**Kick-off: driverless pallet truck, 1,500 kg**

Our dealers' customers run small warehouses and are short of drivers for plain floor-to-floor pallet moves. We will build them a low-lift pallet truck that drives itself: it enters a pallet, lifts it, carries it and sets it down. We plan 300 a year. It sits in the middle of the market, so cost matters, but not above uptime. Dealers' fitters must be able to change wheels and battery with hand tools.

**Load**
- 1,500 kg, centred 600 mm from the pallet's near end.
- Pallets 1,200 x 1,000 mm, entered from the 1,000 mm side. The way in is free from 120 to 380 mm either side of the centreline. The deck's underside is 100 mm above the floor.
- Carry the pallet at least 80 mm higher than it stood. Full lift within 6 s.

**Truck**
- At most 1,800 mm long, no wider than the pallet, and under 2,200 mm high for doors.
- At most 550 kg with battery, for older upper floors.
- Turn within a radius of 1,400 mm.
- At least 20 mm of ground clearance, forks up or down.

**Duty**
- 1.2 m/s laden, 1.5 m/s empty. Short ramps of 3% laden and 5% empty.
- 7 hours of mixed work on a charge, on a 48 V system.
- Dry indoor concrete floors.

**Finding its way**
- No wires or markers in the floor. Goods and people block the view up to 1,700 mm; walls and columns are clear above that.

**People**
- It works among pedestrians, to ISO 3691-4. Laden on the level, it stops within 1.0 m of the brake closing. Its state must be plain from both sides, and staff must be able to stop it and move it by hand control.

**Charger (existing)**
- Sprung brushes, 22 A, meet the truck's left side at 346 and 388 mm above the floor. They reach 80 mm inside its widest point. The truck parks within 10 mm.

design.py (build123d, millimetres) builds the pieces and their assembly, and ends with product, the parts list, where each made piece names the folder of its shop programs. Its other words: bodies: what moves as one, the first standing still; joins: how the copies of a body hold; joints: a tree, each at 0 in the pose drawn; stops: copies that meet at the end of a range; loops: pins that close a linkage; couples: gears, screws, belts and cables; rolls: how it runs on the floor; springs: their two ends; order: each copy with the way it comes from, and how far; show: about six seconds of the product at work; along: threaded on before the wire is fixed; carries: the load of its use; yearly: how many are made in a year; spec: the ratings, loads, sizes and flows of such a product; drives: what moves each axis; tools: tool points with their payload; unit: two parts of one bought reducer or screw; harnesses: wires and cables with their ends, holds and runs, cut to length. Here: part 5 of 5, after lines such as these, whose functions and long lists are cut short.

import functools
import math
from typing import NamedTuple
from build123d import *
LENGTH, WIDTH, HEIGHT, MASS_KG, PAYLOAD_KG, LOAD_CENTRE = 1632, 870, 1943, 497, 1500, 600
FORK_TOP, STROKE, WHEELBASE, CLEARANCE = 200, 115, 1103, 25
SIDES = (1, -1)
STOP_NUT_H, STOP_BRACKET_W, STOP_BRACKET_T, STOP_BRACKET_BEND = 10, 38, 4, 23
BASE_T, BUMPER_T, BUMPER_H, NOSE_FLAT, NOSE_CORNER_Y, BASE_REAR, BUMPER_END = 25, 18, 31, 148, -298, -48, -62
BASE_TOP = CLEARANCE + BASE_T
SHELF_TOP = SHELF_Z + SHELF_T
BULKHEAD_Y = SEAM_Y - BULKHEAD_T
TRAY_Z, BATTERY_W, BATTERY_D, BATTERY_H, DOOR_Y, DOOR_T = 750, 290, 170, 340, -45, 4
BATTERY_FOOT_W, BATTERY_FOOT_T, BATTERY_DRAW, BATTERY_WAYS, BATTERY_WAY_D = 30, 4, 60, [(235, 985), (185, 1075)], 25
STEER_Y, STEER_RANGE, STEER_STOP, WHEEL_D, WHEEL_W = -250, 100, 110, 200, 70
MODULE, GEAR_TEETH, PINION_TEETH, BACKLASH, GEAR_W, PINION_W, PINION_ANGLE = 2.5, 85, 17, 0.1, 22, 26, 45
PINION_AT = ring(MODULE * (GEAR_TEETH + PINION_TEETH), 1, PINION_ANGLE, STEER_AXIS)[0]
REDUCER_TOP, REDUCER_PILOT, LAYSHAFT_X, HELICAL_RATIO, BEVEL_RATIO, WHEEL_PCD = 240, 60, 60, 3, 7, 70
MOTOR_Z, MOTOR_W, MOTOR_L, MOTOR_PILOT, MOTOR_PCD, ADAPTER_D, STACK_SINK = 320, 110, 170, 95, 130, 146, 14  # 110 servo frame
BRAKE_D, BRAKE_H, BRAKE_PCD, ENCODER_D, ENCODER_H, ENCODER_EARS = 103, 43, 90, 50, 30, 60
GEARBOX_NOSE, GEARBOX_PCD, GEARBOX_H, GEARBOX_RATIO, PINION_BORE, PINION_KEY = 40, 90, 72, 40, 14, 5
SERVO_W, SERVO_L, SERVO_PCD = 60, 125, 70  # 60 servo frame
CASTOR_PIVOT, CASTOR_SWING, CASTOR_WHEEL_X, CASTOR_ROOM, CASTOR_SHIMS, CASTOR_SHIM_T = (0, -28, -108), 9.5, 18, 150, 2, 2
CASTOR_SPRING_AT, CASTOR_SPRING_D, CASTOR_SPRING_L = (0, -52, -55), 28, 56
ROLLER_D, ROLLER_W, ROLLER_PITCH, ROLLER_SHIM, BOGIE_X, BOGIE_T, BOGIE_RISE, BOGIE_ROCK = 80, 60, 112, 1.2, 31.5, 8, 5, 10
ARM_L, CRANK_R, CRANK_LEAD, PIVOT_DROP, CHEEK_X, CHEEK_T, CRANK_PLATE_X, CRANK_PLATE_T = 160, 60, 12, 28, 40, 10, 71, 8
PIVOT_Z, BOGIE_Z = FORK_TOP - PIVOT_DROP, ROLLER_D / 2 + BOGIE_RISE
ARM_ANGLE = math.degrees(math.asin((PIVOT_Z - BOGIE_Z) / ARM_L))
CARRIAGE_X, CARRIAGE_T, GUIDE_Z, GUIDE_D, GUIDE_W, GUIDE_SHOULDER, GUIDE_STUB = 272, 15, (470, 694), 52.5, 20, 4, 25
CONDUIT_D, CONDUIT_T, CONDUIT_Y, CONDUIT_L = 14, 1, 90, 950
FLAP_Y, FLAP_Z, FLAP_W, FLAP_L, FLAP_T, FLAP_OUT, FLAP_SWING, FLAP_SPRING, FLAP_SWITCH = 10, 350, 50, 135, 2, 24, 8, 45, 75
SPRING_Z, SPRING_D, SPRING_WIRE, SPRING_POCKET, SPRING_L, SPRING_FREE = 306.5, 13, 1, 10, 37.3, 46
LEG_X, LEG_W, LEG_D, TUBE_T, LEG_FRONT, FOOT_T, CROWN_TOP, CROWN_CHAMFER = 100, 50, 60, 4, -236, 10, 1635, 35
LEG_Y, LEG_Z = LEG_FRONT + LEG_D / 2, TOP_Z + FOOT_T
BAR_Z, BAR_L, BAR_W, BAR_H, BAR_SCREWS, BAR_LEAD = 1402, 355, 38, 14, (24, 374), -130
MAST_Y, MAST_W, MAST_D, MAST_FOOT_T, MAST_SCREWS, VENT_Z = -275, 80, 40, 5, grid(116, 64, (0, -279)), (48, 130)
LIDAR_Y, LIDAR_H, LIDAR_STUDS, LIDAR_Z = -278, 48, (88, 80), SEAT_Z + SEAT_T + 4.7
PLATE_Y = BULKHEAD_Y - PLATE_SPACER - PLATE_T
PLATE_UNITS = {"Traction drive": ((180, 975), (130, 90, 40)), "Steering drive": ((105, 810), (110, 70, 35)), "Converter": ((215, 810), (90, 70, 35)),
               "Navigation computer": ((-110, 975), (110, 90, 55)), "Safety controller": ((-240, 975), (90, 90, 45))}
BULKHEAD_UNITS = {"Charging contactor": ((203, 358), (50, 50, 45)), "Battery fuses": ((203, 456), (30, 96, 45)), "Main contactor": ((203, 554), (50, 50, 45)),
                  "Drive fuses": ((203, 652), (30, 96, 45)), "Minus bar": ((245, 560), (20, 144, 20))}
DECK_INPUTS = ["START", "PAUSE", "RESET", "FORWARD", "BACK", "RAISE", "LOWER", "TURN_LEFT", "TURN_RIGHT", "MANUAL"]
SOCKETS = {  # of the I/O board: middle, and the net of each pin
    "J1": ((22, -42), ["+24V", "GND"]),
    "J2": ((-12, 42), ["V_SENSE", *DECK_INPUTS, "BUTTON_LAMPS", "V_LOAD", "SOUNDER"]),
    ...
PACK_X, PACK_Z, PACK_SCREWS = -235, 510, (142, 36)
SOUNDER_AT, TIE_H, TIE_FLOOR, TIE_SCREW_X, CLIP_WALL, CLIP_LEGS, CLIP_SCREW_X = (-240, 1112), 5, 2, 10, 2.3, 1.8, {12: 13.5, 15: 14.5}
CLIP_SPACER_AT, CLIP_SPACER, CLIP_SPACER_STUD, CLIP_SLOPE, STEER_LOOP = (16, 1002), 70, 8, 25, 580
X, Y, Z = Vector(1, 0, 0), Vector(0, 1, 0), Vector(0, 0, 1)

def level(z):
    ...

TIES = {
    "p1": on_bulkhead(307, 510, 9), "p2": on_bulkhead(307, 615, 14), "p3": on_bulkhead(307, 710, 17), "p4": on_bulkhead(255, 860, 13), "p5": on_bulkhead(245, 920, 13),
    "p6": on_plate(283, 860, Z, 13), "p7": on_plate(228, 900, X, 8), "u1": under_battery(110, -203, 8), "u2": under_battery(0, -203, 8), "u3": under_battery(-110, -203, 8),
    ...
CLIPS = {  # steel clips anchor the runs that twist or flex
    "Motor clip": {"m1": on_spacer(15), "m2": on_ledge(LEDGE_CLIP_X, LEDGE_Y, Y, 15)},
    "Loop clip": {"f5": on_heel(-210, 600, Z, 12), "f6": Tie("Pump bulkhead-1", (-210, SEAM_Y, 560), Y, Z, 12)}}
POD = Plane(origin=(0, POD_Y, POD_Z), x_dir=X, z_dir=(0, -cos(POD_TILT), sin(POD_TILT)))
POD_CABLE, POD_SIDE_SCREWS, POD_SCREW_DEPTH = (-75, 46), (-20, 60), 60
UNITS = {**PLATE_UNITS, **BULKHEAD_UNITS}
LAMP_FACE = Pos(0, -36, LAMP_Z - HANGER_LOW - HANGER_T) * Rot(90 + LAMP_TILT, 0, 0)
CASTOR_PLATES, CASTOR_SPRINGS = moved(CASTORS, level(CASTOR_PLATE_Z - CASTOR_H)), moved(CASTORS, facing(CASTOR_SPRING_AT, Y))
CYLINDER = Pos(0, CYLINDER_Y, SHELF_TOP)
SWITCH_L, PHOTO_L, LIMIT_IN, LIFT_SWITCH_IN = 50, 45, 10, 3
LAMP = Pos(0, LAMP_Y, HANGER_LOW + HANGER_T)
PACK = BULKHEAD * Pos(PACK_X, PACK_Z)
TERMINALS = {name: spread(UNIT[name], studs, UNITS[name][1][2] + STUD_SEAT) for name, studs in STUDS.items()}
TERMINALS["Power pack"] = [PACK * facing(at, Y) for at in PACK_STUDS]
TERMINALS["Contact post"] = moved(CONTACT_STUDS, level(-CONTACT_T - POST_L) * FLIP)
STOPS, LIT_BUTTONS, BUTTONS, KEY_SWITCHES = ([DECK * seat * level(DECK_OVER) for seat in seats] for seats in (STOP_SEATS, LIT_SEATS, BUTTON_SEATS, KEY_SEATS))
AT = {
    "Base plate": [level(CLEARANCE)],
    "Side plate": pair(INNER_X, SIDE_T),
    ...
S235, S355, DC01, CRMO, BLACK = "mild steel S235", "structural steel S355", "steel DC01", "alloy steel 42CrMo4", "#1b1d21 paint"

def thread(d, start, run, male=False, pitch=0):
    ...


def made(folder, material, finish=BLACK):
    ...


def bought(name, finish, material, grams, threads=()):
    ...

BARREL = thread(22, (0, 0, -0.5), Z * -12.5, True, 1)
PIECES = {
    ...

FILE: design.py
    "Lit button": bought("panel push button 22 mm, momentary, flush, lit blue 24 V", "#86b8f0 plastic", "stainless steel", 30, [BARREL]),
    "Push button": bought("panel push button 22 mm, momentary, raised, 1 NO", "chrome", "stainless steel", 35, [BARREL]),
    "Key switch": bought("short-body metal key switch 22 mm, 2 positions, 1 NO", "chrome", "zinc", 55, [BARREL]),
    "Panel nut": bought("panel nut M22 x 1", "nickel", "brass", 5, [thread(22, (0, 0, 0), Z * 4, pitch=1)]),
    "Stop nut": bought("panel nut M22 x 1, 30 across flats, 10 high", "nickel", "brass", 34, [thread(22, (0, 0, 0), Z * STOP_NUT_H, pitch=1)]),
    "Tie mount": bought("screw-fixed cable tie anchor 22 x 10, for M4", "black plastic", "PA6", 1),
    "Tie screw": {"bought": "ISO7380 M4x6"},
    "Clip spacer": bought("hexagon standoff M5 x 70, male-female", "zinc steel", "steel", 30, [thread(5, (0, 0, 0), Z * -CLIP_SPACER_STUD, True), thread(5, (0, 0, CLIP_SPACER), Z * -10)]),
    "Motor clip": bought("rubber-lined steel cable clip DIN 3016, 15 mm, for M5", "zinc steel", "steel", 8),
    "Loop clip": bought("rubber-lined steel cable clip DIN 3016, 12 mm, for M5", "zinc steel", "steel", 7),
    "Clip screw": {"bought": "ISO7380 M5x8"},
    "Skirt": made("skirt", S235),
    "Front cover": made("front_cover", "ABS", "#8c919b paint"),
    "Rim": made("rim", "ABS", "#f2701e plastic"),
    "Cover washer": {"bought": "ISO7089 M6"},
    "Cover screw": {"bought": "ISO7380 M6x12"},
}


def every(*names):
    return [f"{name}-{k + 1}" for name in names for k in range(len(AT[name]))]


def half(hand, *names):
    """The copies on the left (0) or on the right (1)."""
    return [copy for name in names for copy in every(name)[hand::2]]


def ties_on(*hosts):
    """The tie mounts and clips on these pieces."""
    ties = [*TIES.values(), *[clip for clips in CLIPS.values() for clip in clips.values()]]
    return [copy for copy, tie in zip(every("Tie mount", *CLIPS), ties) if tie.host.startswith(hosts)]


def tie_screws_on(*hosts):
    screws = dict(zip(every("Tie mount", *CLIPS), every("Tie screw", "Clip screw")))
    return [screws[copy] for copy in ties_on(*hosts)]


def place_of(copy):
    name, _, number = copy.rpartition("-")
    return Plane(AT[name][int(number) - 1])


def joined(how, name, to, pick=None):
    """Joins each copy of name to the copies of another piece in turn, or to those that pick numbers."""
    others = every(to)
    return [[copy, others[pick[k] - 1 if pick else k % len(others)], how] for k, copy in enumerate(every(name))]


def put(copies, way, travel=60):
    return {"put": copies if isinstance(copies, list) else [copies], "from": list(way), "travel": travel}


def driven(copies, travel=40, sense=1):
    """Steps for copies that come in along their own axes, one step for each direction."""
    ways = {}
    for copy in copies:
        ways.setdefault(tuple(round(v, 5) + 0 for v in place_of(copy).z_dir * sense), []).append(copy)
    return [put(names, way, travel) for way, names in ways.items()]


def group(name, first, *steps):
    return {"group": name, "steps": [{"put": first if isinstance(first, list) else [first]}, *steps]}


def hinge(name, on, copy, axis, **words):
    return {"name": name, "type": "hinge", "on": on, "moves": name, "at": list(place_of(copy).origin), "axis": list(axis), **words}


HANDS = list(enumerate(("left", "right")))


def bearings_of(roller):
    first = roller + 2 * (roller > 2)
    return first, first + 2


def linkage_steps(hand, name):
    """One fork's rollers, bogie, arm and rod, built on the bench."""
    n, out = hand + 1, X * SIDES[hand]
    rollers = [group(f"roller {r}", f"Load roller-{r}", put(f"Roller spacer-{r}", out),
                     *[put([f"Roller bearing-{b}", f"Roller bearing race-{b}"], place_of(f"Roller bearing-{b}").z_dir) for b in bearings_of(r)],
                     put(f"Roller axle-{r}", out, 90), *driven([f"Roller shim-{b}" for b in bearings_of(r)])) for r in (n, n + 2)]
    return [*rollers,
            group(f"{name} bogie", f"Bogie plate-{n}", put(f"@roller {n}", out), put(f"@roller {n + 2}", out), put(f"Bogie plate-{n + 2}", out), *driven(half(hand, "Bogie bush", "Axle lock pin"))),
            group(f"{name} rod", f"Push rod-{n}", *driven(half(hand, "Crank bush", "Knee bush"))),
            group(f"{name} linkage", f"Arm hub-{n}", put([f"Arm cheek-{n}", f"Crank plate-{n}"], -out), put(f"Arm cheek-{n + 2}", out), *driven(half(hand, "Hub bush")),
                  put(f"@{name} rod", -Y, 120), put(f"Knee pin-{n}", -out), put(f"Knee circlip-{n}", out, 20),
                  put(f"@{name} bogie", -Z, 100), put(f"Bogie pin-{n}", out, 110), *driven([f"Bogie lock pin-{n}"]))]


def arm_swing(share):
    return ARM_ANGLE - math.degrees(math.asin((PIVOT_Z - share * STROKE - BOGIE_Z) / ARM_L))


def lowered(share):
    swing = arm_swing(share)
    return {"move": {"lift": -share * STROKE, "left bogie": swing, "right bogie": swing}, "seconds": 0.35, "steady": True}


BODIES = {
    "chassis": ["Base plate-1"],
    "steering": every("Slewing inner ring", "Ring gear", "Motor adapter", "Stack screw", "Reducer case", "Traction motor", "Motor screw", "Brake", "Brake screw",
                      "Encoder", "Encoder screw", "Cable arm", "Cable arm screw") + ties_on("Cable arm") + tie_screws_on("Cable arm"),
    "traction": every("Reducer output", "Wheel centre", "Drive tyre", "Wheel screw"),
    "layshaft": every("Reducer layshaft"),
    "traction rotor": every("Traction rotor", "Reducer input", "Brake disc", "Encoder disc", "Encoder set screw"),
    "pinion": every("Steering carrier", "Pinion", "Pinion washer", "Pinion screw"),
    "steering rotor": every("Steering rotor", "Steering sun", "Sun set screw"),
    "forks": [*every("Heel wall", "Heel grommet", "Heel guard", "Heel guard screw", "Fork", "Fork stiffener", "Conduit", "Conduit bush", "Carriage cheek", "Lift pad", "Gusset", "Rocker bracket", "Rocker bush",
                     "Flap block", "Flap pin", "Flap spring", "Pallet switch", "Fork tip", "Tip sensor", "Tip sensor nut", "Guide roller race", "Stud keeper", "Keeper shim", "Keeper screw",
                     "Rod guide", "Cylinder ram", "Ram screw", "Pivot pin", "Pivot collar", "Pivot boss", "Spring pin"),
              "Switch nut-5", "Switch nut-6", *ties_on("Heel wall"), *tie_screws_on("Heel wall")],
    "flap": every("Pallet flap", "Spring screw", "Spring nut"),
    "rocker": every("Rocker shaft", "Rocker lever", "Rocker web", "Rocker bridge", "Lever pin", "Track stud", "Track roller race", "Track circlip", "Crank pin", "Circlip"),
    **{f"{name.lower()} {n}": [f"{name}-{n}"] for name in ("Guide roller", "Side roller") for n in range(1, 5)},
    **{f"load roller {n}": [f"Load roller-{n}", *[f"Roller bearing-{b}" for b in bearings_of(n)]] for n in range(1, 5)},
    **{f"{name} {body}": half(hand, *pieces) for hand, name in HANDS for body, pieces in {
        "track roller": ["Track roller"], "rod": ["Push rod", "Crank bush", "Knee bush"],
        "arm": ["Arm hub", "Arm cheek", "Crank plate", "Hub bush", "Knee pin", "Knee circlip", "Bogie pin", "Bogie lock pin"],
        "bogie": ["Bogie plate", "Bogie bush", "Roller axle", "Axle lock pin", "Roller bearing race", "Roller spacer", "Roller shim"],
        "castor": ["Castor fork", "Castor spring"], "castor arm": ["Castor arm"]}.items()},
    **{f"castor wheel {n}": [f"Castor wheel-{n}"] for n in range(1, 5)},
}

JOINS = [
    # MAG fillet welds
    *[join for name, to in (("Side plate", "Base plate"), ("Well plate", "Base plate"), ("Castor plate", "Well plate"), ("Castor plate", "Side plate"), ("Well plate", "Drive shelf"),
                            ("Side plate", "Drive shelf"), ("Steering stop", "Drive shelf"), ("Upright", "Drive shelf"), ("Power bulkhead", "Drive shelf"), ("Pump bulkhead", "Drive shelf"),
                            ("Power bulkhead", "Side plate"), ("Power bulkhead", "Upright"), ("Side plate", "Battery shelf"), ("Side plate", "Top plate"), ("Upright", "Top plate"),
                            ("Upright", "Cross head"), ("Upright cap", "Upright"), ("Kick lug", "Base plate"), ("Left shield", "Base plate"), ("Right shield", "Base plate"),
                            ("Fork", "Heel wall"), ("Fork stiffener", "Fork"), ("Fork stiffener", "Heel wall"), ("Fork tip", "Fork"), ("Rod guide", "Fork"), ("Conduit", "Fork"), ("Pivot collar", "Fork"), ("Pivot boss", "Fork"),
                            ("Rocker bridge", "Rocker lever"), ("Rocker bridge", "Rocker web"), ("Carriage cheek", "Heel wall"), ("Lift pad", "Heel wall"), ("Gusset", "Heel wall"), ("Gusset", "Lift pad"),
                            ("Rocker bracket", "Heel wall"), ("Flap block", "Heel wall"), ("Arm cheek", "Arm hub"), ("Crank plate", "Arm hub"),
                            ("Portal leg", "Portal foot"), ("Portal knee", "Portal leg"), ("Portal knee", "Portal crown"), ("Hanger cheek", "Portal crown"), ("Hanger cheek", "Hanger cap"),
                            ("Hanger cheek", "Lamp shelf"), ("Mast", "Mast foot"), ("Mast", "Lidar seat")) for join in joined("weld", name, to)],
    *joined("weld", "Pump bulkhead", "Side plate", [2]), *joined("weld", "Pump bulkhead", "Upright", [2]), *joined("weld", "Cover lug", "Side plate", [1, 1, 2, 2] * 2),
    *[[f"{name}-{n}", f"{wall} bulkhead-1", "weld"] for name in ("Rim stay", "Deck bearer", "Stop bracket") for n, wall in ((1, "Power"), (2, "Pump"))],
    *[join for name, to in (("Rocker bush", "Rocker bracket"), ("Crank bush", "Push rod"), ("Knee bush", "Push rod"), ("Hub bush", "Arm hub"), ("Bogie bush", "Bogie plate"),
                            ("Spring pin", "Pivot pin"), ("Spring pin", "Pivot collar"), ("Bogie lock pin", "Bogie pin"), ("Bogie lock pin", "Arm cheek"), ("Axle lock pin", "Bogie plate"),
                            ("Lever pin", "Rocker lever"), ("Lever pin", "Rocker shaft"), ("Track stud", "Rocker lever"), ("Track roller race", "Track stud"),
                            ("Crank pin", "Rocker lever"), ("Knee pin", "Crank plate"), ("Guide roller race", "Stud keeper"), ("Flap pin", "Flap block"), ("Conduit bush", "Conduit")) for join in joined("press", name, to)],
    *joined("press", "Axle lock pin", "Roller axle", [1, 2, 1, 2, 3, 4, 3, 4]),
    *[[f"Roller bearing-{b}", f"Load roller-{n}", "press"] for n in range(1, 5) for b in bearings_of(n)],
    *[join for name, to in (("Circlip", "Crank pin"), ("Knee circlip", "Knee pin"), ("Track circlip", "Track stud"), ("Shelf grommet", "Drive shelf"), ("Leg grommet", "Portal leg"),
                            ("Heel grommet", "Heel wall"), ("Bulkhead grommet", "Power bulkhead")) for join in joined("snap", name, to)],
    *joined("glue", "Bumper", "Base plate"), *joined("glue", "Screen", "Screen pod"),
]

JOINTS = [
    hinge("steering", "chassis", "Slewing inner ring-1", Z, range=[-STEER_RANGE, STEER_RANGE]),
    hinge("traction", "steering", "Drive tyre-1", X),
    hinge("layshaft", "steering", "Reducer layshaft-1", Z),
    hinge("traction rotor", "steering", "Traction rotor-1", Z),
    hinge("pinion", "chassis", "Steering carrier-1", Z),
    hinge("steering rotor", "chassis", "Steering rotor-1", Z),
    {"name": "lift", "type": "slide", "on": "chassis", "moves": "forks", "at": list(CYLINDER.position), "axis": list(Z), "range": [-STROKE, 0]},
    hinge("flap", "forks", "Pallet flap-1", X, range=[-FLAP_SWING, 0]),
    hinge("rocker", "forks", "Rocker bush-1", X),
    *[joint for hand, name in HANDS for joint in (
        hinge(f"{name} track roller", "rocker", f"Track roller-{hand + 1}", X),
        hinge(f"{name} rod", "rocker", f"Crank bush-{hand + 1}", X),
        hinge(f"{name} arm", "forks", f"Arm hub-{hand + 1}", X),
        hinge(f"{name} bogie", f"{name} arm", f"Bogie pin-{hand + 1}", X, range=[-BOGIE_ROCK, round(arm_swing(1)) + BOGIE_ROCK], holds_by="load"),  # the floor levels it and ends its travel
        hinge(f"{name} castor", "chassis", f"Castor top-{hand + 1}", Z),
        hinge(f"{name} castor arm", f"{name} castor", f"Castor arm-{hand + 1}", X, range=[0, CASTOR_SWING]))],
    *[joint for n in range(1, 5) for joint in (
        hinge(f"guide roller {n}", "forks", f"Guide roller-{n}", X),
        hinge(f"side roller {n}", "forks", f"Side roller-{n}", Y),
        hinge(f"load roller {n}", f"{HANDS[1 - n % 2][1]} bogie", f"Load roller-{n}", X),
        hinge(f"castor wheel {n}", f"{HANDS[1 - n % 2][1]} castor arm", f"Castor wheel-{n}", X))],
]

CHASSIS_HOSTS = ("Power bulkhead", "Pump bulkhead", "Battery shelf", "Castor plate")


def from_inside(copies, hand):
    """A step that comes between the bulkheads and then outward to an upright."""
    return {"put": copies, "path": [[-180 * SIDES[hand], 0, 0], [0, -300, 0]]}


# Structural screws and the flap's nut go in with medium threadlocker; the open steering gears are greased. Weldments are machined and coated before anything is screwed or pressed into them.
ORDER = [
    # chassis weldment
    {"put": ["Base plate-1"]}, put(every("Kick lug", "Left shield", "Right shield", "Well plate"), Z), put(every("Castor plate"), Z, 200), put(every("Side plate"), Y, 150),
    group("shelf", "Drive shelf-1", put(every("Steering stop"), -Z)), put("@shelf", -Y, 400),
    put(every("Power bulkhead", "Pump bulkhead"), -Y, 250), put(every("Upright"), Y, 150), put("Battery shelf-1", Y, 200), put("Top plate-1", Z, 100), put("Cross head-1", Z), put(every("Upright cap"), Z),
    put(every("Cover lug", "Rim stay", "Deck bearer", "Stop bracket"), -Y),
    *driven(ties_on(*CHASSIS_HOSTS), 80), *driven(tie_screws_on(*CHASSIS_HOSTS)), *driven(every("Shelf grommet", "Bulkhead grommet")), put(every("Track strip"), Y, 150), *driven(every("Strip screw")),
    # fork frame and linkage
    *[group(f"{name} fork", f"Fork-{hand + 1}", put(half(hand, "Rod guide"), -Z), put(half(hand, "Conduit", "Fork stiffener"), -Z), *driven(half(hand, "Pivot collar", "Pivot boss")), put(half(hand, "Fork tip"), -Z))
      for hand, name in HANDS],
    *[group(f"{name} lever", f"Rocker lever-{hand + 1}", *driven(half(hand, "Rocker bridge")), put(half(hand, "Rocker web"), X * SIDES[hand]), *driven(half(hand, "Track stud"), 60),
            put(half(hand, "Track roller", "Track roller race"), X * -SIDES[hand]), put(half(hand, "Track circlip"), X * -SIDES[hand])) for hand, name in HANDS],
    *[step for hand, name in HANDS for step in linkage_steps(hand, name)],
    group("flap", "Pallet flap-1", *driven(["Spring screw-1"]), *driven(["Spring nut-1"])),
    group("fork frame", "Heel wall-1", put("@left fork", Y), put("@right fork", Y), put("Flap block-1", Y), put(every("Lift pad", "Rocker bracket", "Carriage cheek"), -Y), put(every("Gusset"), Z, 90),
          *driven(every("Rocker bush", "Conduit bush", "Heel grommet")), *driven(every("Tip sensor")), *driven(every("Tip sensor nut"), 60),
          put(ties_on("Heel wall"), -Y), *driven(tie_screws_on("Heel wall")),
          put("@left lever", -Y, 100), put("@right lever", -Y, 100), put("Rocker shaft-1", X, 600), *driven(every("Lever pin"), 75, -1),
          put("@left linkage", -Z, 150), put("@right linkage", -Z, 150), *driven(every("Pivot pin"), 190), *driven(every("Spring pin")), *driven(every("Crank pin"), 90), *driven(every("Circlip"), 30, -1),
          put("Pallet switch-1", -Y), put("Switch nut-5", -Y), put("Switch nut-6", Y), put("Flap spring-1", Y), put("@flap", Y), put("Flap pin-1", X)),
    # drive unit, steering and castors
    {"put": every("Slewing outer ring", "Slewing inner ring"), "path": [[0, 0, -10], [0, 400, 0]]}, *driven(every("Slewing screw")),
    group("wheel drive", every("Reducer case", "Reducer input", "Reducer layshaft", "Reducer output"), put(every("Wheel centre", "Drive tyre"), -X, 160), *driven(every("Wheel screw"), 80), put("Ring gear-1", Z, 90)),
    {"put": ["@wheel drive"], "path": [[0, 0, -8], [0, 450, 0]]}, put("Motor adapter-1", Z), *driven(every("Stack screw"), 100),
    put(every("Castor shim")[2:], -Z, 160), put(every("Castor shim")[:2], -Z, 160),
    *[put(half(hand, "Castor top", "Castor fork", "Castor arm", "Castor spring", "Castor wheel"), -Z, 160) for hand, _ in HANDS], *driven(every("Castor screw")),
    *driven(every("Limit switch")), *driven(every("Switch nut")[:4], 50), *driven(every("Switch nut")[6:], 12, -1),
    put(every("Steering gearbox", "Steering carrier", "Steering sun"), Z, 100), *driven(every("Gearbox screw"), 200), put("Pinion-1", -Z, 30),
    put("Pinion washer-1", -Z, 20), put("Pinion screw-1", -Z, 20), put("Well brace-1", Y), put(every("Brace shim"), Y), *driven(every("Brace screw")),
    # lift
    put(every("Cylinder barrel", "Cylinder ram"), Y, 120), *driven(every("Cylinder screw"), 360),
    *[group(f"guide {n}", f"Stud keeper-{n}", put([f"{name}-{n}" for name in ("Guide roller", "Guide roller race", "Side roller")], -place_of(f"Stud keeper-{n}").z_dir)) for n in range(1, 5)],
    put("@fork frame", Y, 300),
    *[from_inside(copies, hand) for hand, _ in HANDS for copies in (half(hand, "Keeper shim"), [f"@guide {hand + 1}"], [f"@guide {hand + 3}"], half(hand, "Keeper screw"))],
    *driven(["Ram screw-1"], 150),
    put("Power pack-1", -Y, 200), *driven(every("Pack screw")),
    # motors
    {"put": every("Steering motor", "Steering rotor"), "path": [[0, 0, 40], [0, -300, 0]]}, *driven(every("Steering motor screw"), 200), *driven(every("Sun set screw")),
    {"put": every("Traction motor", "Traction rotor"), "path": [[0, 0, 100], [0, -300, 0]]}, *driven(every("Motor screw"), 260),
    put(every("Brake", "Brake disc"), Z, 80), *driven(every("Brake screw"), 60), put(every("Encoder", "Encoder disc"), Z), *driven(every("Encoder screw", "Encoder set screw")),
    group("cable arm", "Cable arm-1", *driven(ties_on("Cable arm")), *driven(tie_screws_on("Cable arm"))), put("@cable arm", X), *driven(every("Cable arm screw")),
    # electrics
    group("charger", "Charging block-1", put(every("Charging contact"), X), *driven(every("Contact screw", "Contact stud"), 50), put(every("Contact post"), -X)),
    put("@charger", X), *driven(every("Block washer")), *driven(every("Block screw")),
    put(every(*BULKHEAD_UNITS, "Sounder"), -Y), *driven(every("Bulkhead screw", "Plate spacer")),
    group("electronics", "Electronics plate-1", put(every(*PLATE_UNITS), -Y), *driven(every("Unit screw", "Board spacer", "Clip spacer")), put("IO board-1", -Y),
          *driven(every("Board screw") + ties_on("Electronics plate", "Clip spacer")), *driven(tie_screws_on("Electronics plate", "Clip spacer"))),
    put("@electronics", -Y, 200), *driven(every("Plate screw")), put(every("Bus link"), -Y), *driven(every("Terminal nut"), 30),
    put(every("Scanner"), Z, 70), *driven(every("Scanner screw"), 130), put("Kick strip-1", Z, 70), *driven(every("Kick screw")), put("Bumper-1", -Z),
    # post
    group("mast", "Mast foot-1", put("Mast-1", Z), put("Lidar seat-1", Z)),
    group("lidar", every("Lidar", "Lidar window"), put(every("Levelling stud"), -Z), *driven(every("Levelling nut"))),
    group("post", "Portal foot-1", put(every("Portal leg"), Z), put(every("Portal knee"), Z), put("Portal crown-1", Z), put(every("Hanger cheek"), -Y), put("Lamp shelf-1", -Z), put("Hanger cap-1", Z), put(ties_on("Hanger cheek"), -Y, 90),
          *driven(tie_screws_on("Hanger cheek")), put("@mast", Z), *driven(every("Mast screw", "Leg grommet")),
          put(every("Spot lamp", "Lamp lens"), -Y, 100), *driven(every("Lamp screw", "Aerial"))),
    put("@post", Z, 30), *driven(every("Foot screw"), 130), put("Pod back-1", -Y), *driven(every("Pod screw")),
    *[put(half(hand, "Bar base", "Bar lens"), X * SIDES[hand]) for hand, _ in HANDS], *driven(every("Bar screw")),
    put("@lidar", Z), *driven(every("Lidar nut")), put("Lidar roof-1", Z, 130), *driven(every("Roof screw")),
    group("screen", "Screen pod-1", put(every("Screen", "Screen panel"), POD.z_dir, 80)), put("@screen", POD.z_dir, 100), *driven(every("Screen screw")),
    put("Battery-1", Y, 200), *driven(every("Battery screw")), put("Battery door-1", Y), *driven(every("Door screw")), put("Heel guard-1", Y), *driven(every("Heel guard screw")),
    # covers
    group("deck", "Deck-1", *[put(half(hand, "Stop button", "Stop head"), Plane(STOPS[hand]).z_dir) for hand, _ in HANDS], *driven(every("Lit button", "Push button", "Key switch")), *driven(every("Panel nut", "Stop nut"))),
    put("Skirt-1", -Y, 250), put("Front cover-1", -Y, 250), put("Rim-1", -Y, 250), *driven(every("Cover washer")), *driven(every("Cover screw")),
    put("@deck", -Y, 250), *driven(every("Deck washer")), *driven(every("Deck screw")),
    put("Left guard-1", X), put("Right guard-1", -X), *driven(every("Guard screw", "Eye bolt")),
]


# ---------------------------------------------------------------- wiring
# 48 V, from the 44 Ah battery (the first key switch wakes it), through the battery fuses:
#   50 A  main contactor, then the drive fuses: 40 A traction drive (35 A, 100 A peak), 15 A steering drive (10 A), 25 A pump (22 A, at standstill only)
#   30 A  charging contactor and side contacts (22 A)
#   7.5 A converter
# 24 V, 8 A, from the converter, through the fuses of the I/O board: computer and screen, safety controller, drives' logic and brake, lamps and coils, sensors.
# 5 V, 1 A, on the I/O board.
# Traction motor and encoder: traction drive, by the Traction harness. Steering motor and encoder: steering drive, by their own two cables.
# Stop buttons (deck harnesses), scanners and bumper (Chassis harness): safety controller, two channels each. On a stop it opens both leads of the brake coil by its own two relay contacts,
# so the springs close the brake whatever the drive does; it takes both STO channels off each drive, and drops the main contactor and V_SAFE of pump relay and valve.
# It resets only while the contactor's mirror contact is shut.
# It also reads both encoders (Traction harness): from speed and steering angle it chooses the scanners' fields, slows the truck on their warning, and stops it above 1.2 m/s laden or 1.5 m/s empty.
# Set to 7 N m, the brake gives 147 N m at the wheel: laden, a stop in 0.98 m and a hold on 7% against the rated 3%; a stronger setting could tip the empty truck. With no pallet at the flap, the drive too is held to 150 N m.
# Steering and lift switches, pump relay, lowering valve, charging contactor (Chassis), fork sensors (Forks), buttons and sounder (Deck), lamps (Post): I/O board.
# CAN runs from the computer past the I/O board and the safety controller to both drives and the battery; computer and battery end it.

def end(on, by, at, out, row=X, **words):
    return {"on": on, "by": by, "at": list(at), "out": list(out), "row": list(row), **words}


def lead(on, at, out, by="lead", **words):
    return end(on, by, at, out, Y if abs(out.X) > 0.5 else X, **words)


def tail(copy, z, **words):
    """The lead or plug of a round part, on its axis."""
    place = place_of(copy)
    return lead(copy, place.from_local_coords((0, 0, z)), place.z_dir * math.copysign(1, z), **words)


def lug(unit, k, out, copy=1):
    stud = Plane(TERMINALS[unit][k])
    return end(f"{unit}-{copy}", "ring M6", stud.origin, out, stud.z_dir)


def socket(unit, by, out, across, depth):
    """A plug in the side of a unit on the electronics plate."""
    (x, z), (w, h, _) = UNITS[unit]
    row = X if out.Z else Z
    return end(unit + "-1", by, Vector(x + out.X * w / 2, PLATE_Y - depth, z + out.Z * h / 2) + row * across, out, row)


def board_ends(*refs):
    return {ref: {"board": "IO board-1", "ref": ref} for ref in refs}


def colour_of(net):
    return {"GND": "blue", "CAN_H": "yellow", "CAN_L": "green"}.get(net, "brown" if net.startswith("V_") else "orange" if net.startswith("STOP") else "black")


def single(net, start, finish, amps=0.02):
    return [net, start, finish, "AWG22 " + colour_of(net), 0.02 if "CAN" in net else amps]


def from_board(ref, pins, to, amps=0.02):
    """Single wires from pins of a socket of the I/O board."""
    return [single(SOCKETS[ref][1][pin - 1], f"{ref}.{pin}", f"{to}.{k}", amps) for k, pin in enumerate(pins, 1)]


IN_TURN, SENSOR_PINS = range(1, 10), (1, 3, 4)  # M8 and M12 plugs to IEC 60947-5-2: brown plus, blue minus, black output


def cable(kind, d, start, finish, nets, first=1, amps=0.05, onto=IN_TURN):
    colours = ("brown", "blue", "black", "white", "grey", "pink", "violet", "orange", "red")
    return {"kind": kind, "d": d, "from": start, "to": finish, "cores": [[net, str(first + k), str(onto[k]), colours[k], amps] for k, net in enumerate(nets)]}


def board_cable(ref, first, cores, to, amps=0.05, kind="cable", onto=IN_TURN):
    return cable(f"{cores}x0.25 {kind}", 4, ref, to, SOCKETS[ref][1][first - 1:first - 1 + cores], first, amps, onto)


def supply(net, plus, minus, size, amps):
    return [[net, *plus, size + " silicone red", amps], ["0V", *minus, size + " silicone black", amps]]


def harness(name, ends, runs, holds=None, after="Door screw-1", **conductors):
    nodes = [node for run in runs for node in (run["via"] if isinstance(run, dict) else run)]
    ties = {key: {"tie": f"Tie mount-{n}", "at": list(Vector(tie.seat) + tie.out * (TIE_H + tie.bundle / 2)), "along": list(tie.along)} for n, (key, tie) in enumerate(TIES.items(), 1) if key in nodes}
    clips = {key: {"by": f"{piece}-{n}", "at": list(Vector(clip.seat) + clip.out * (CLIP_WALL + clip.bundle / 2)), "along": list(clip.along)}
             for piece, own in CLIPS.items() for n, (key, clip) in enumerate(own.items(), 1) if key in nodes}
    return {"name": name, "after": after, "ends": ends, "holds": {**ties, **clips, **(holds or {})}, "runs": runs, **conductors}


def breakout(at, along):
    return {"at": list(at), "along": list(along)}


def splice(at, along):
    return {"by": "splice", **breakout(at, along)}


def covered(cover, *via):
    return {"via": list(via), "cover": cover}


BUS, ENCODER_NETS = SOCKETS["J9"][1], ["5V", "0V", "CLOCK+", "CLOCK-", "DATA+", "DATA-"]
DRIVE_SAFETY_NETS = ["STO_A", "STO_B", "STO_0V", *["SAFE_" + net for net in ENCODER_NETS[2:]]]
SCANNER_NETS = ["24V", "0V", "A", "B", "FIELD_A1", "FIELD_A2", "FIELD_B1", "FIELD_B2", "WARN"]
SERVO_TOP = Vector(*PINION_AT, SHELF_TOP + GEARBOX_H + SERVO_L)
CONTROLS = {**{f"stop{n}": (f"Stop button-{n}", -40) for n in (1, 2)}, **{f"lit{n}": (f"Lit button-{n}", -26) for n in (1, 2, 3)},
            **{f"push{n}": (f"Push button-{n}", -34) for n in (1, 2, 3, 4, 5, 6)}, "key": ("Key switch-2", -34)}
DECK_SWITCHES = list(CONTROLS)[2:]
WINGS = (["stop1", "lit1", "lit2", "push1", "push2", "push5"], ["stop2", "lit3", "push3", "push4", "key", "push6"])
DECK_PLUG_AT = (205, -285, 1048)


def control_nets(control):
    """For each terminal of a deck control: its net, and where that comes from on the chassis."""
    if control.startswith("stop"):
        n = int(control[-1])
        return [(f"STOP{n}_{net}", f"safety.{4 * n - 4 + k}") for k, net in enumerate(("A1", "A2", "B1", "B2"), 1)]
    k = DECK_SWITCHES.index(control)
    return [("V_SENSE", "common.1"), (DECK_INPUTS[k], f"J2.{k + 2}"), *[("BUTTON_LAMPS", "lamps.1")] * control.startswith("lit")]


def wing_pins(hand):
    """Pin, net, source and terminal of each way through the plug of one wing of the deck."""
    ways = [(net, source, f"{control}.{k}") for control in WINGS[hand] for k, (net, source) in enumerate(control_nets(control), 1)]
    return [(pin, *way) for pin, way in enumerate(ways, 1)]


def deck_plug(hand, sense, **words):
    x, y, z = DECK_PLUG_AT
    return {"by": "Micro-Fit 2x8", "at": [SIDES[hand] * x, y, z], "out": list(X * SIDES[hand] * sense), "row": list(Y), **words}


def wing_harness(hand, name, lengths):
    """The loom of one wing of the deck, from the controls' screw terminals to the plug where the deck parts from the chassis."""
    ends = {"plug": deck_plug(hand, 1, mates=f"Deck.{name}"), **{control: tail(*CONTROLS[control], by="screw") for control in WINGS[hand]}}
    return harness(f"Deck {name}", ends, [["plug", length, control] for control, length in zip(WINGS[hand], lengths)], after="Deck screw-1",
                   wires=[single(net, f"plug.{pin}", terminal) for pin, net, _, terminal in wing_pins(hand)])

HARNESSES = [
    harness("Power",
            {"battery": end("Battery-1", "SB50", (BATTERY_W / 2, -90, BATTERY_WAYS[0][1]), X, Z, fitted_in_place=True), "feed": lug("Battery fuses", 2, X), "f_converter": lug("Battery fuses", 1, X),
             "f_traction": lug("Drive fuses", 1, X), "f_steering": lug("Drive fuses", 2, X), **{f"n{k}": lug("Minus bar", k, X) for k in (1, 2, 3, 4)},
             "t_plus": lug("Traction drive", 4, X), "t_minus": lug("Traction drive", 3, X),
             "steering": socket("Steering drive", "XT60", Z, 30, 14), "converter": socket("Converter", "pluggable 5.08 2", Z, -28, 14)},
            [["f_converter", 140, "p1"], ["feed", 130, "p1"], ["p1", 110, "p2"], ["n1", 125, "p2"], ["n2", 100, "p2"], ["n3", 80, "p2"], ["p2", 100, "p3"],
             ["n4", 145, "p3"], ["f_traction", 145, "p3"], ["f_steering", 130, "p3"], ["p3", 175, [303, -186, 775], "p4"], ["p4", 63, "p5"], ["p5", 225, [237, -200, 965], [235, -169, 985], [228, -115, 985], "battery"],
             ["p3", 180, [311, -228, 785], "p6"], ["p6", 165, "t_plus"], ["p6", 135, "t_minus"], ["p6", 80, "p7"], ["p7", 70, "converter"], ["p7", 120, "steering"]],
            wires=[*supply("B+", ("battery.1", "feed.1"), ("battery.2", "n1.1"), "10 mm2", 48), *supply("TRACTION+", ("f_traction.1", "t_plus.1"), ("n3.1", "t_minus.1"), "6 mm2", 35),
                   *supply("STEERING+", ("f_steering.1", "steering.1"), ("n4.1", "steering.2"), "2.5 mm2", 10), *supply("CONVERTER+", ("f_converter.1", "converter.1"), ("n2.1", "converter.2"), "1.5 mm2", 3)]),
    harness("Pump supply",
            {"fuse": lug("Drive fuses", 3, Z), "bar": lug("Minus bar", 5, Z), "plus": lug("Power pack", 0, X), "minus": lug("Power pack", 1, X)},
            [["fuse", 120, "u1"], ["bar", 230, [225, -195, 725], "u1"], covered("sleeve", "u1", 115, "u2", 115, "u3"), ["u3", 125, "plus"], ["u3", 135, "minus"]],
            wires=supply("PUMP+", ("fuse.1", "plus.1"), ("bar.1", "minus.1"), "4 mm2", 22)),
    harness("Charging plus", {"contactor": lug("Charging contactor", 0, (2 * X + Z).normalized()), "post": lug("Contact post", 1, -Y, 2)},
            [["contactor", 160, [268, -228, 368], [305, -245, 352], "post"]], wires=[["CHARGE+", "contactor.1", "post.1", "6 mm2 silicone red", 22]]),
    harness("Charging minus", {"bar": lug("Minus bar", 0, -Z), "post": lug("Contact post", 0, Z)},
            [["bar", 130, "post"]], wires=[["0V", "bar.1", "post.1", "6 mm2 silicone black", 22]]),
    # Between its two clips the bundle hangs in an open loop round the steering axis: fine-stranded singles and robot cables, loose in their braid, all for a torsion of 180 degrees a metre or more.
    # It is clipped untwisted with the wheel straight; the spacer and both clip screws go in with medium threadlocker.
    harness("Traction",
            {"motor": lead("Traction motor-1", (-68, STEER_Y, MOTOR_Z + MOTOR_L - 15), Z, pitch=8), "brake": lead("Brake-1", (-38, STEER_Y, MOTOR_Z + MOTOR_L + BRAKE_H), Z),
             "encoder": tail("Encoder-1", ENCODER_H), "signals": socket("Traction drive", "Micro-Fit 2x3", -X, 32, 16), **{phase: lug("Traction drive", k, -X) for k, phase in enumerate("UVW")},
             "t_safe": socket("Traction drive", "Micro-Fit 2x5", Z, -28, 12), "s_safe": socket("Steering drive", "Micro-Fit 2x4", Z, -17, 16), "safety": socket("Safety controller", "Micro-Fit 2x9", Z, 20, 16)},
            [["motor", 168, [-62, -240, 545], "arm"], ["brake", 108, "arm"], ["encoder", 102, [-15, -226, 594], "arm"], covered("braid", "arm", 122, [10, -139, 586], "m2"),
             covered("braid", "m2", STEER_LOOP, [25, -280, 612], [-22, -332, 690], [-55, -335, 800], [-55, -322, 915], "m1"),
             ["m1", 145, "U"], ["m1", 132, "V"], ["m1", 125, "W"], ["m1", 130, "signals"],
             ["m1", 150, [35, -280, 1048], "t2"], ["s_safe", 100, "t0", 170, "t2"], ["t_safe", 85, "t1", 120, "t2", 120, "t3", 105, "safety"]], after="Terminal nut-1",
            wires=[[phase, phase + ".1", f"motor.{k}", "6 mm2 silicone " + colour, 35] for k, (phase, colour) in enumerate(zip("UVW", ("brown", "black", "grey")), 1)],
            cables=[cable("6x0.14 screened robot cable", 5, "signals", "encoder", ["TRACTION_" + net for net in ENCODER_NETS]),
                    cable("8x0.14 screened cable", 5.4, "safety", "t_safe", ["TRACTION_" + net for net in DRIVE_SAFETY_NETS]),
                    cable("2x0.5 cable", 5, "safety", "t_safe", ["BRAKE_OUT+", "BRAKE_OUT-"], 8, 1, onto=(8, 9)),
                    cable("8x0.14 screened cable", 5.4, "safety", "s_safe", ["STEERING_" + net for net in DRIVE_SAFETY_NETS], 10),
                    cable("2x0.5 robot cable", 5, "safety", "brake", ["BRAKE+", "BRAKE-"], 17, 1)]),
    harness("Steering",
            {"motor": lead("Steering motor-1", SERVO_TOP - X * 12, Z), "encoder": lead("Steering motor-1", SERVO_TOP + X * 12, Z),
             "phases": socket("Steering drive", "MR60", -Z, -35, 18), "signals": socket("Steering drive", "Micro-Fit 2x3", -Z, 0, 22)},
            [["motor", 140, "s1"], ["encoder", 120, "s1"], ["s1", 220, [110, -190, 690], "phases"], ["s1", 215, [125, -195, 690], "signals"]],
            cables=[cable("3x1.5 cable", 7.5, "phases", "motor", ["STEERING_" + phase for phase in "UVW"], amps=10),
                    cable("6x0.14 screened cable", 5, "signals", "encoder", ["STEERING_" + net for net in ENCODER_NETS])]),
    harness("Chassis",
            {**board_ends("J1", "J4", "J5", "J9"), "safety": socket("Safety controller", "Micro-Fit 2x12", -Z, -20, 18), "converter": socket("Converter", "pluggable 5.08 3", -Z, 25, 18),
             "drives": socket("Steering drive", "Micro-Fit 2x2", -Z, 40, 22),
             "main": lead("Main contactor-1", (178, -200, 560), -X), "charging": lead("Charging contactor-1", (178, -200, 365), -X),
             "relay": lead("Power pack-1", (PACK_X + 54, -239, 570), X), "valve": lead("Power pack-1", (PACK_X + 40, -308, PACK_Z), X),
             **{name: tail(f"Limit switch-{n}", SWITCH_L, by="M8 3") for n, name in enumerate(("left", "right", "low", "high"), 1)},
             **{f"scanner{n}": lead(f"Scanner-{n}", (s * 330, -212, BASE_TOP + 52), Z, "M12 12") for n, s in enumerate(SIDES, 1)}, "bumper": lead("Bumper-1", (WIDTH / 2 - BUMPER_T, -172, BASE_TOP + 3), -X, "spring")},
            [["safety", 100, "c1"], ["c1", 165, [-268, -243, 765], "c2"], ["J4", 90, "c2"], ["c2", 90, "c3"], ["J5", 95, "c3"], ["J9", 75, "c3"], ["J1", 65, "c3"],
             covered("braid", "c3", 215, [-50, -232, 722], [0, -192, 718], "c4"), ["c4", 165, [140, -215, 712], "drives"], ["c4", 150, [135, -215, 716], "c5"], ["c5", 65, "converter"],
             ["c4", 260, [170, -240, 716], [235, -280, 722], "high"], covered("braid", "c4", 170, [150, -186, 690], "r1"), ["r1", 75, "main"], covered("braid", "r1", 190, "r2"),
             ["r2", 90, "charging"], ["r2", 235, [170, -245, 390], [235, -282, 348], "low"], covered("braid", "r2", 310, [170, -193, 300], "r3"),
             ["r3", 190, [295, -235, 200], "left"], ["r3", 125, [322, -205, 180], "scanner1"], ["r3", 275, [327, -180, 165], [330, -176, 75], "bumper"],
             covered("braid", "c3", 210, [-65, -235, 718], [-130, -195, 675], "l1"), ["l1", 100, "relay"], ["l1", 205, [-160, -260, 545], "valve"],
             covered("braid", "l1", 230, [-162, -196, 510], "l2"), covered("braid", "l2", 290, [-172, -193, 300], "l3"), ["l3", 190, [-295, -235, 200], "right"], ["l3", 125, [-322, -205, 180], "scanner2"]],
            wires=[["+24V", "converter.1", "J1.1", "AWG16 red", 5.5], ["GND", "converter.2", "J1.2", "AWG16 blue", 5.5], *from_board("J9", (1, 2, 3, 4), "drives", 1.2),
                   *from_board("J5", (1, 2), "relay", 0.3), *from_board("J5", (3, 4), "valve", 0.5), *from_board("J5", (5, 6), "charging", 0.25),
                   ["MAIN_COIL+", "safety.21", "main.1", "AWG22 orange", 0.25], ["MAIN_COIL-", "safety.22", "main.2", "AWG22 violet", 0.25],
                   single("MIRROR_1", "safety.23", "main.3"), single("MIRROR_2", "safety.24", "main.4")],
            cables=[*[board_cable("J4", 3 * k + 1, 3, name, onto=SENSOR_PINS) for k, name in enumerate(("left", "right", "low", "high"))],
                    *[cable("10x0.14 cable", 5.4, "safety", f"scanner{n}", [f"SCANNER{n}_{net}" for net in SCANNER_NETS], 9 * n - 8, 0.15) for n in (1, 2)],
                    cable("2x0.25 cable", 4, "safety", "bumper", ["EDGE_A", "EDGE_B"], 19)]),
    harness("Forks",
            {**board_ends("J6"), **{f"tip{n}": tail(f"Tip sensor-{n}", PHOTO_L, by="M8 3", fitted_in_place=True) for n in (1, 2, 3, 4)}, "pallet": tail("Pallet switch-1", SWITCH_L)},
            [["tip1", 120, "left"], ["tip3", 180, "left"], ["tip2", 180, "right"], ["tip4", 120, "right"],
             ["left", 1175, [327, 95, 147], [313, 5, 168], [313, -22, 168], "e1", 135, [255, -29, 270], "e3", 135, [130, -29, 272], "f1", 135, "f2"], ["pallet", 90, "f2"], ["f2", 270, [-112, -31, 330], "f4"],
             ["right", 1175, [-327, 95, 147], [-313, 5, 168], [-313, -22, 168], "e2", 140, "f3", 188, "f4"], covered("braid", "f4", 290, [-118, -31, 610], [-162, -31, 655], "f5"),
             covered("braid", "f5", 320, [-210, -92, 455], "f6"), covered("braid", "f6", 385, [-135, -152, 660], [-85, -250, 705], [-80, -290, 755], "J6")],
            {"left": breakout((327, CONDUIT_Y + CONDUIT_L + 10, 147), Y), "right": breakout((-327, CONDUIT_Y + CONDUIT_L + 10, 147), Y)},
            cables=[board_cable("J6", 3 * k + 1, 3, name, kind="robot cable", onto=IN_TURN if name == "pallet" else SENSOR_PINS) for k, name in enumerate(("tip1", "tip2", "tip3", "tip4", "pallet"))]),
    harness("Deck",
            {**board_ends("J2"), "safety": socket("Safety controller", "pluggable 3.81 8", -Z, 27, 18), "sounder": lead("Sounder-1", (SOUNDER_AT[0], BULKHEAD_Y - 14, SOUNDER_AT[1]), -Y),
             **{name: deck_plug(hand, -1, mates=f"Deck {name}.plug") for hand, name in HANDS}, "common": splice((-178, -262, 935), Z), "lamps": splice((-179, -245, 968), Z)},
            [["J2", 85, "common", 40, "lamps", 35, "d1"], ["safety", 115, "d1"], ["d1", 95, "right"], ["d1", 160, "sounder"],
             covered("sleeve", "d1", 190, [-140, -240, 1044], "d2"), covered("sleeve", "d2", 115, "d3"), ["d3", 135, "left"]],
            wires=[*from_board("J2", [1], "common", 0.15), *from_board("J2", [12], "lamps", 0.06), *from_board("J2", (13, 14), "sounder", 0.15),
                   *[single(net, source, f"{name}.{pin}") for hand, name in HANDS for pin, net, source, _ in wing_pins(hand)]]),
    wing_harness(0, "left", (220, 170, 170, 200, 210, 180)),
    wing_harness(1, "right", (220, 170, 200, 210, 180, 190)),
    harness("Post",
            {**board_ends("J3"), "computer": socket("Navigation computer", "RJ45", Z, -25, 28),
             "power": end("Lidar-1", "M12 4", (-14, MAST_Y, LIDAR_Z), -Z), "data": end("Lidar-1", "M12 8", (14, MAST_Y, LIDAR_Z), -Z),
             "spot": lead("Spot lamp-1", (LAMP * LAMP_FACE * level(-55)).position, -Plane(LAMP_FACE).z_dir, "JST XH 2"),
             **{f"bar{n}": lead(f"Bar base-{n}", (s * (LEG_X + LEG_W / 2), LEG_Y, BAR_Z + BAR_LEAD), X * -s, "JST XH 2") for n, s in enumerate(SIDES, 1)}},
            [["J3", 115, "h1"], ["h1", 265, [-66, -258, 1062], [-92, -224, 1115], "foot"], ["computer", 185, [-108, -224, 1112], "foot"], ["foot", 115, "bar2"],
             ["h1", 425, [-22, -254, 1066], [60, -224, 1105], [100, -206, 1185], "bar1"], covered("sleeve", "foot", 355, [-110, -204, 1440], [-77, -206, 1488], "hanger"),
             ["hanger", 105, "spot"], covered("sleeve", "hanger", 95, "h2"), ["h2", 276, [-20, -275, 1650], "power"], ["h2", 282, [-8, -275, 1650], "data"]],
            {"foot": breakout((-LEG_X, LEG_Y, LEG_Z + 10), Z), "hanger": breakout((-52, -212, 1494), (2, -1, 0.5))}, "Pod screw-1",
            cables=[*[board_cable("J3", 2 * k + 1, 2, name, 0.4, onto=SENSOR_PINS if name == "power" else IN_TURN) for k, name in enumerate(("power", "spot", "bar1", "bar2"))], {"kind": "Cat6 black", "d": 5.5, "from": "computer", "to": "data"}]),
    harness("Screen", {"screen": end("Screen-1", "USB-C", POD.from_local_coords((POD_CABLE[0], -20, -POD_CABLE[1])), -POD.y_dir), "computer": socket("Navigation computer", "USB-C", Z, 35, 45)},
            [["screen", 142, "computer"]], after="Pod screw-1", cables=[{"kind": "USB cable", "d": 4.5, "from": "computer", "to": "screen", "amps": 1.2}]),
    harness("Left aerial", {"aerial": tail("Aerial-1", -12), "computer": socket("Navigation computer", "SMA", X, 5, 44)},
            [["aerial", 280, [25, -180, 1128], [10, -224, 1105], [-5, -262, 1060], "computer"]], cables=[{"kind": "coax", "d": 2.8, "from": "aerial", "to": "computer"}]),
    harness("Right aerial", {"aerial": tail("Aerial-2", -12), "computer": socket("Navigation computer", "SMA", X, 30, 44)},
            [["aerial", 250, [-28, -180, 1128], [-22, -224, 1105], [-18, -262, 1065], "computer"]], cables=[{"kind": "coax", "d": 2.8, "from": "aerial", "to": "computer"}]),
    harness("Computer link", {**board_ends("J7"), "unit": socket("Navigation computer", "pluggable 3.81 4", -Z, -22, 45)}, [covered("twisted", "J7", 70, "unit")], wires=from_board("J7", (1, 2, 3, 4), "unit", 1.3)),
    harness("Safety link", {**board_ends("J8"), "unit": socket("Safety controller", "pluggable 3.81 5", -Z, 10, 38)}, [covered("twisted", "J8", 65, "unit")], wires=from_board("J8", (1, 2, 3, 4, 5), "unit", 1.4)),
    harness("Drive link", {"steering": socket("Steering drive", "Micro-Fit 2x2", Z, -38, 14), "traction": socket("Traction drive", "Micro-Fit 2x2", -X, -36, 14)},
            [covered("twisted", "steering", 110, "traction")], wires=[single(net, f"steering.{k}", f"traction.{k}", 1.1) for k, net in enumerate(BUS, 1)]),
    harness("Battery link", {"traction": socket("Traction drive", "Micro-Fit 2", Z, 20, 12), "battery": end("Battery-1", "Micro-Fit 2", (BATTERY_W / 2, -120, 1070), X, Z)},
            [covered("twisted", "traction", 185, [188, -169, 1072], "battery")], wires=[single(net, f"traction.{k}", f"battery.{k}") for k, net in enumerate(BUS[2:], 1)]),
    harness("Main switch", {"key": tail("Key switch-1", -34, by="screw"), "battery": end("Battery-1", "JST XH 2", (BATTERY_W / 2, -120, 1092), X, Z)},
            [["key", 200, [183, -169, 1079], "battery"]], after="Deck screw-1", wires=[[f"WAKE_{k}", f"key.{k}", f"battery.{k}", "AWG22 white", 0.02] for k in (1, 2)]),
    harness("Lift hose", {"pack": end("Power pack-1", "fitting", (PACK * Pos(100, 0, 26)).position, Y), "cylinder": end("Cylinder barrel-1", "fitting", (CYLINDER * Pos(-60, 0, 60)).position, Z)},
            [["pack", 235, "cylinder"]], cables=[{"kind": "hydraulic hose DN6 225 bar, black", "d": 12, "from": "pack", "to": "cylinder"}]),
]


product = {
    "name": "Autonomous pallet truck, 1,500 kg",
    "yearly": 300,
    "pieces": PIECES,
    "bodies": BODIES,
    "joins": JOINS,
    "joints": JOINTS,
    "stops": [{"joint": "lift", "at": at, "between": ["Cylinder ram-1", "Cylinder barrel-1"]} for at in (-STROKE, 0)]
    + [{"joint": "flap", "at": at, "between": ["Pallet flap-1", "Heel wall-1"]} for at in (-FLAP_SWING, 0)]
    + [{"joint": f"{name} castor arm", "at": at, "between": half(hand, "Castor arm", "Castor fork")} for hand, name in HANDS for at in (0, CASTOR_SWING)],
    "loops": [{"between": ["chassis", "rocker"], "type": "slot", "at": list(place_of("Track roller-1").origin + X * GUIDE_W / 2), "axis": list(X), "along": list(Y)},
              *[{"between": [f"{name} rod", f"{name} arm"], "at": list(place_of(f"Knee bush-{hand + 1}").origin), "axis": list(X)} for hand, name in HANDS]],
    "couples": [{"follows": "pinion", "drive": "steering", "ratio": -GEAR_TEETH / PINION_TEETH, "between": ["Pinion-1", "Ring gear-1"]},
                {"follows": "steering rotor", "drive": "pinion", "ratio": GEARBOX_RATIO, "between": ["Steering sun-1", "Steering carrier-1"], "unit": True},
                {"follows": "layshaft", "drive": "traction", "ratio": -BEVEL_RATIO, "between": ["Reducer layshaft-1", "Reducer output-1"], "unit": True},
                {"follows": "traction rotor", "drive": "layshaft", "ratio": -HELICAL_RATIO, "between": ["Reducer input-1", "Reducer layshaft-1"], "unit": True}],
    "springs": [{"copy": "Flap spring-1", "from": ["forks", [0, -SPRING_POCKET, SPRING_Z]], "to": ["flap", [0, SPRING_L - SPRING_POCKET, SPRING_Z]]},
                *[{"copy": f"Castor spring-{hand + 1}", "from": [f"{name} castor", list(CASTOR_SPRINGS[hand].position)],
                   "to": [f"{name} castor arm", list(CASTOR_SPRINGS[hand].position + Y * CASTOR_SPRING_L)]} for hand, name in HANDS]],
    "rolls": {"along": list(-Y), "driven_by": "traction",
              "wheels": [["traction", "Drive tyre-1"], *[[f"{name.lower()} {n}", f"{name}-{n}"] for name in ("Load roller", "Castor wheel") for n in range(1, 5)]]},
    "drives": [{"joint": "traction", "by": ["Traction motor-1", "Traction rotor-1"], "rated": 96, "peak": 200, "speed": 857, "brake": True},
               {"joint": "steering", "by": ["Steering motor-1", "Steering rotor-1"], "rated": 200, "peak": 330, "speed": 90},
               {"joint": "lift", "by": ["Cylinder barrel-1", "Cylinder ram-1"], "rated": 25400, "peak": 31000, "speed": 25, "brake": True}],  # 90 and 110 bar; its brake is a check valve
    "tools": [{"on": "Heel wall-1", "at": [0, LOAD_CENTRE, FORK_TOP], "payload_kg": PAYLOAD_KG}],
    "carries": [{"on": every("Fork"), "newtons": round(PAYLOAD_KG * 9.81)}],
    "harnesses": HARNESSES,
    "order": ORDER,
    "show": [*map(lowered, (0.2, 0.45, 0.7, 1)), {"move": {"traction": -400}, "seconds": 1.2}, {"move": {"flap": -FLAP_SWING}, "seconds": 0.3},
             *map(lowered, (0.7, 0.45, 0.2, 0)), {"light": True, "seconds": 0.3}, {"move": {"traction": 0}, "seconds": 1.2},
             {"move": {"steering": 90}, "seconds": 1}, {"move": {"steering": 0, "flap": 0}, "seconds": 1}],
    "spec": {"size": [WIDTH, LENGTH, HEIGHT], "grams": MASS_KG * 1000, "volts": 48, "run_hours": 7},
}
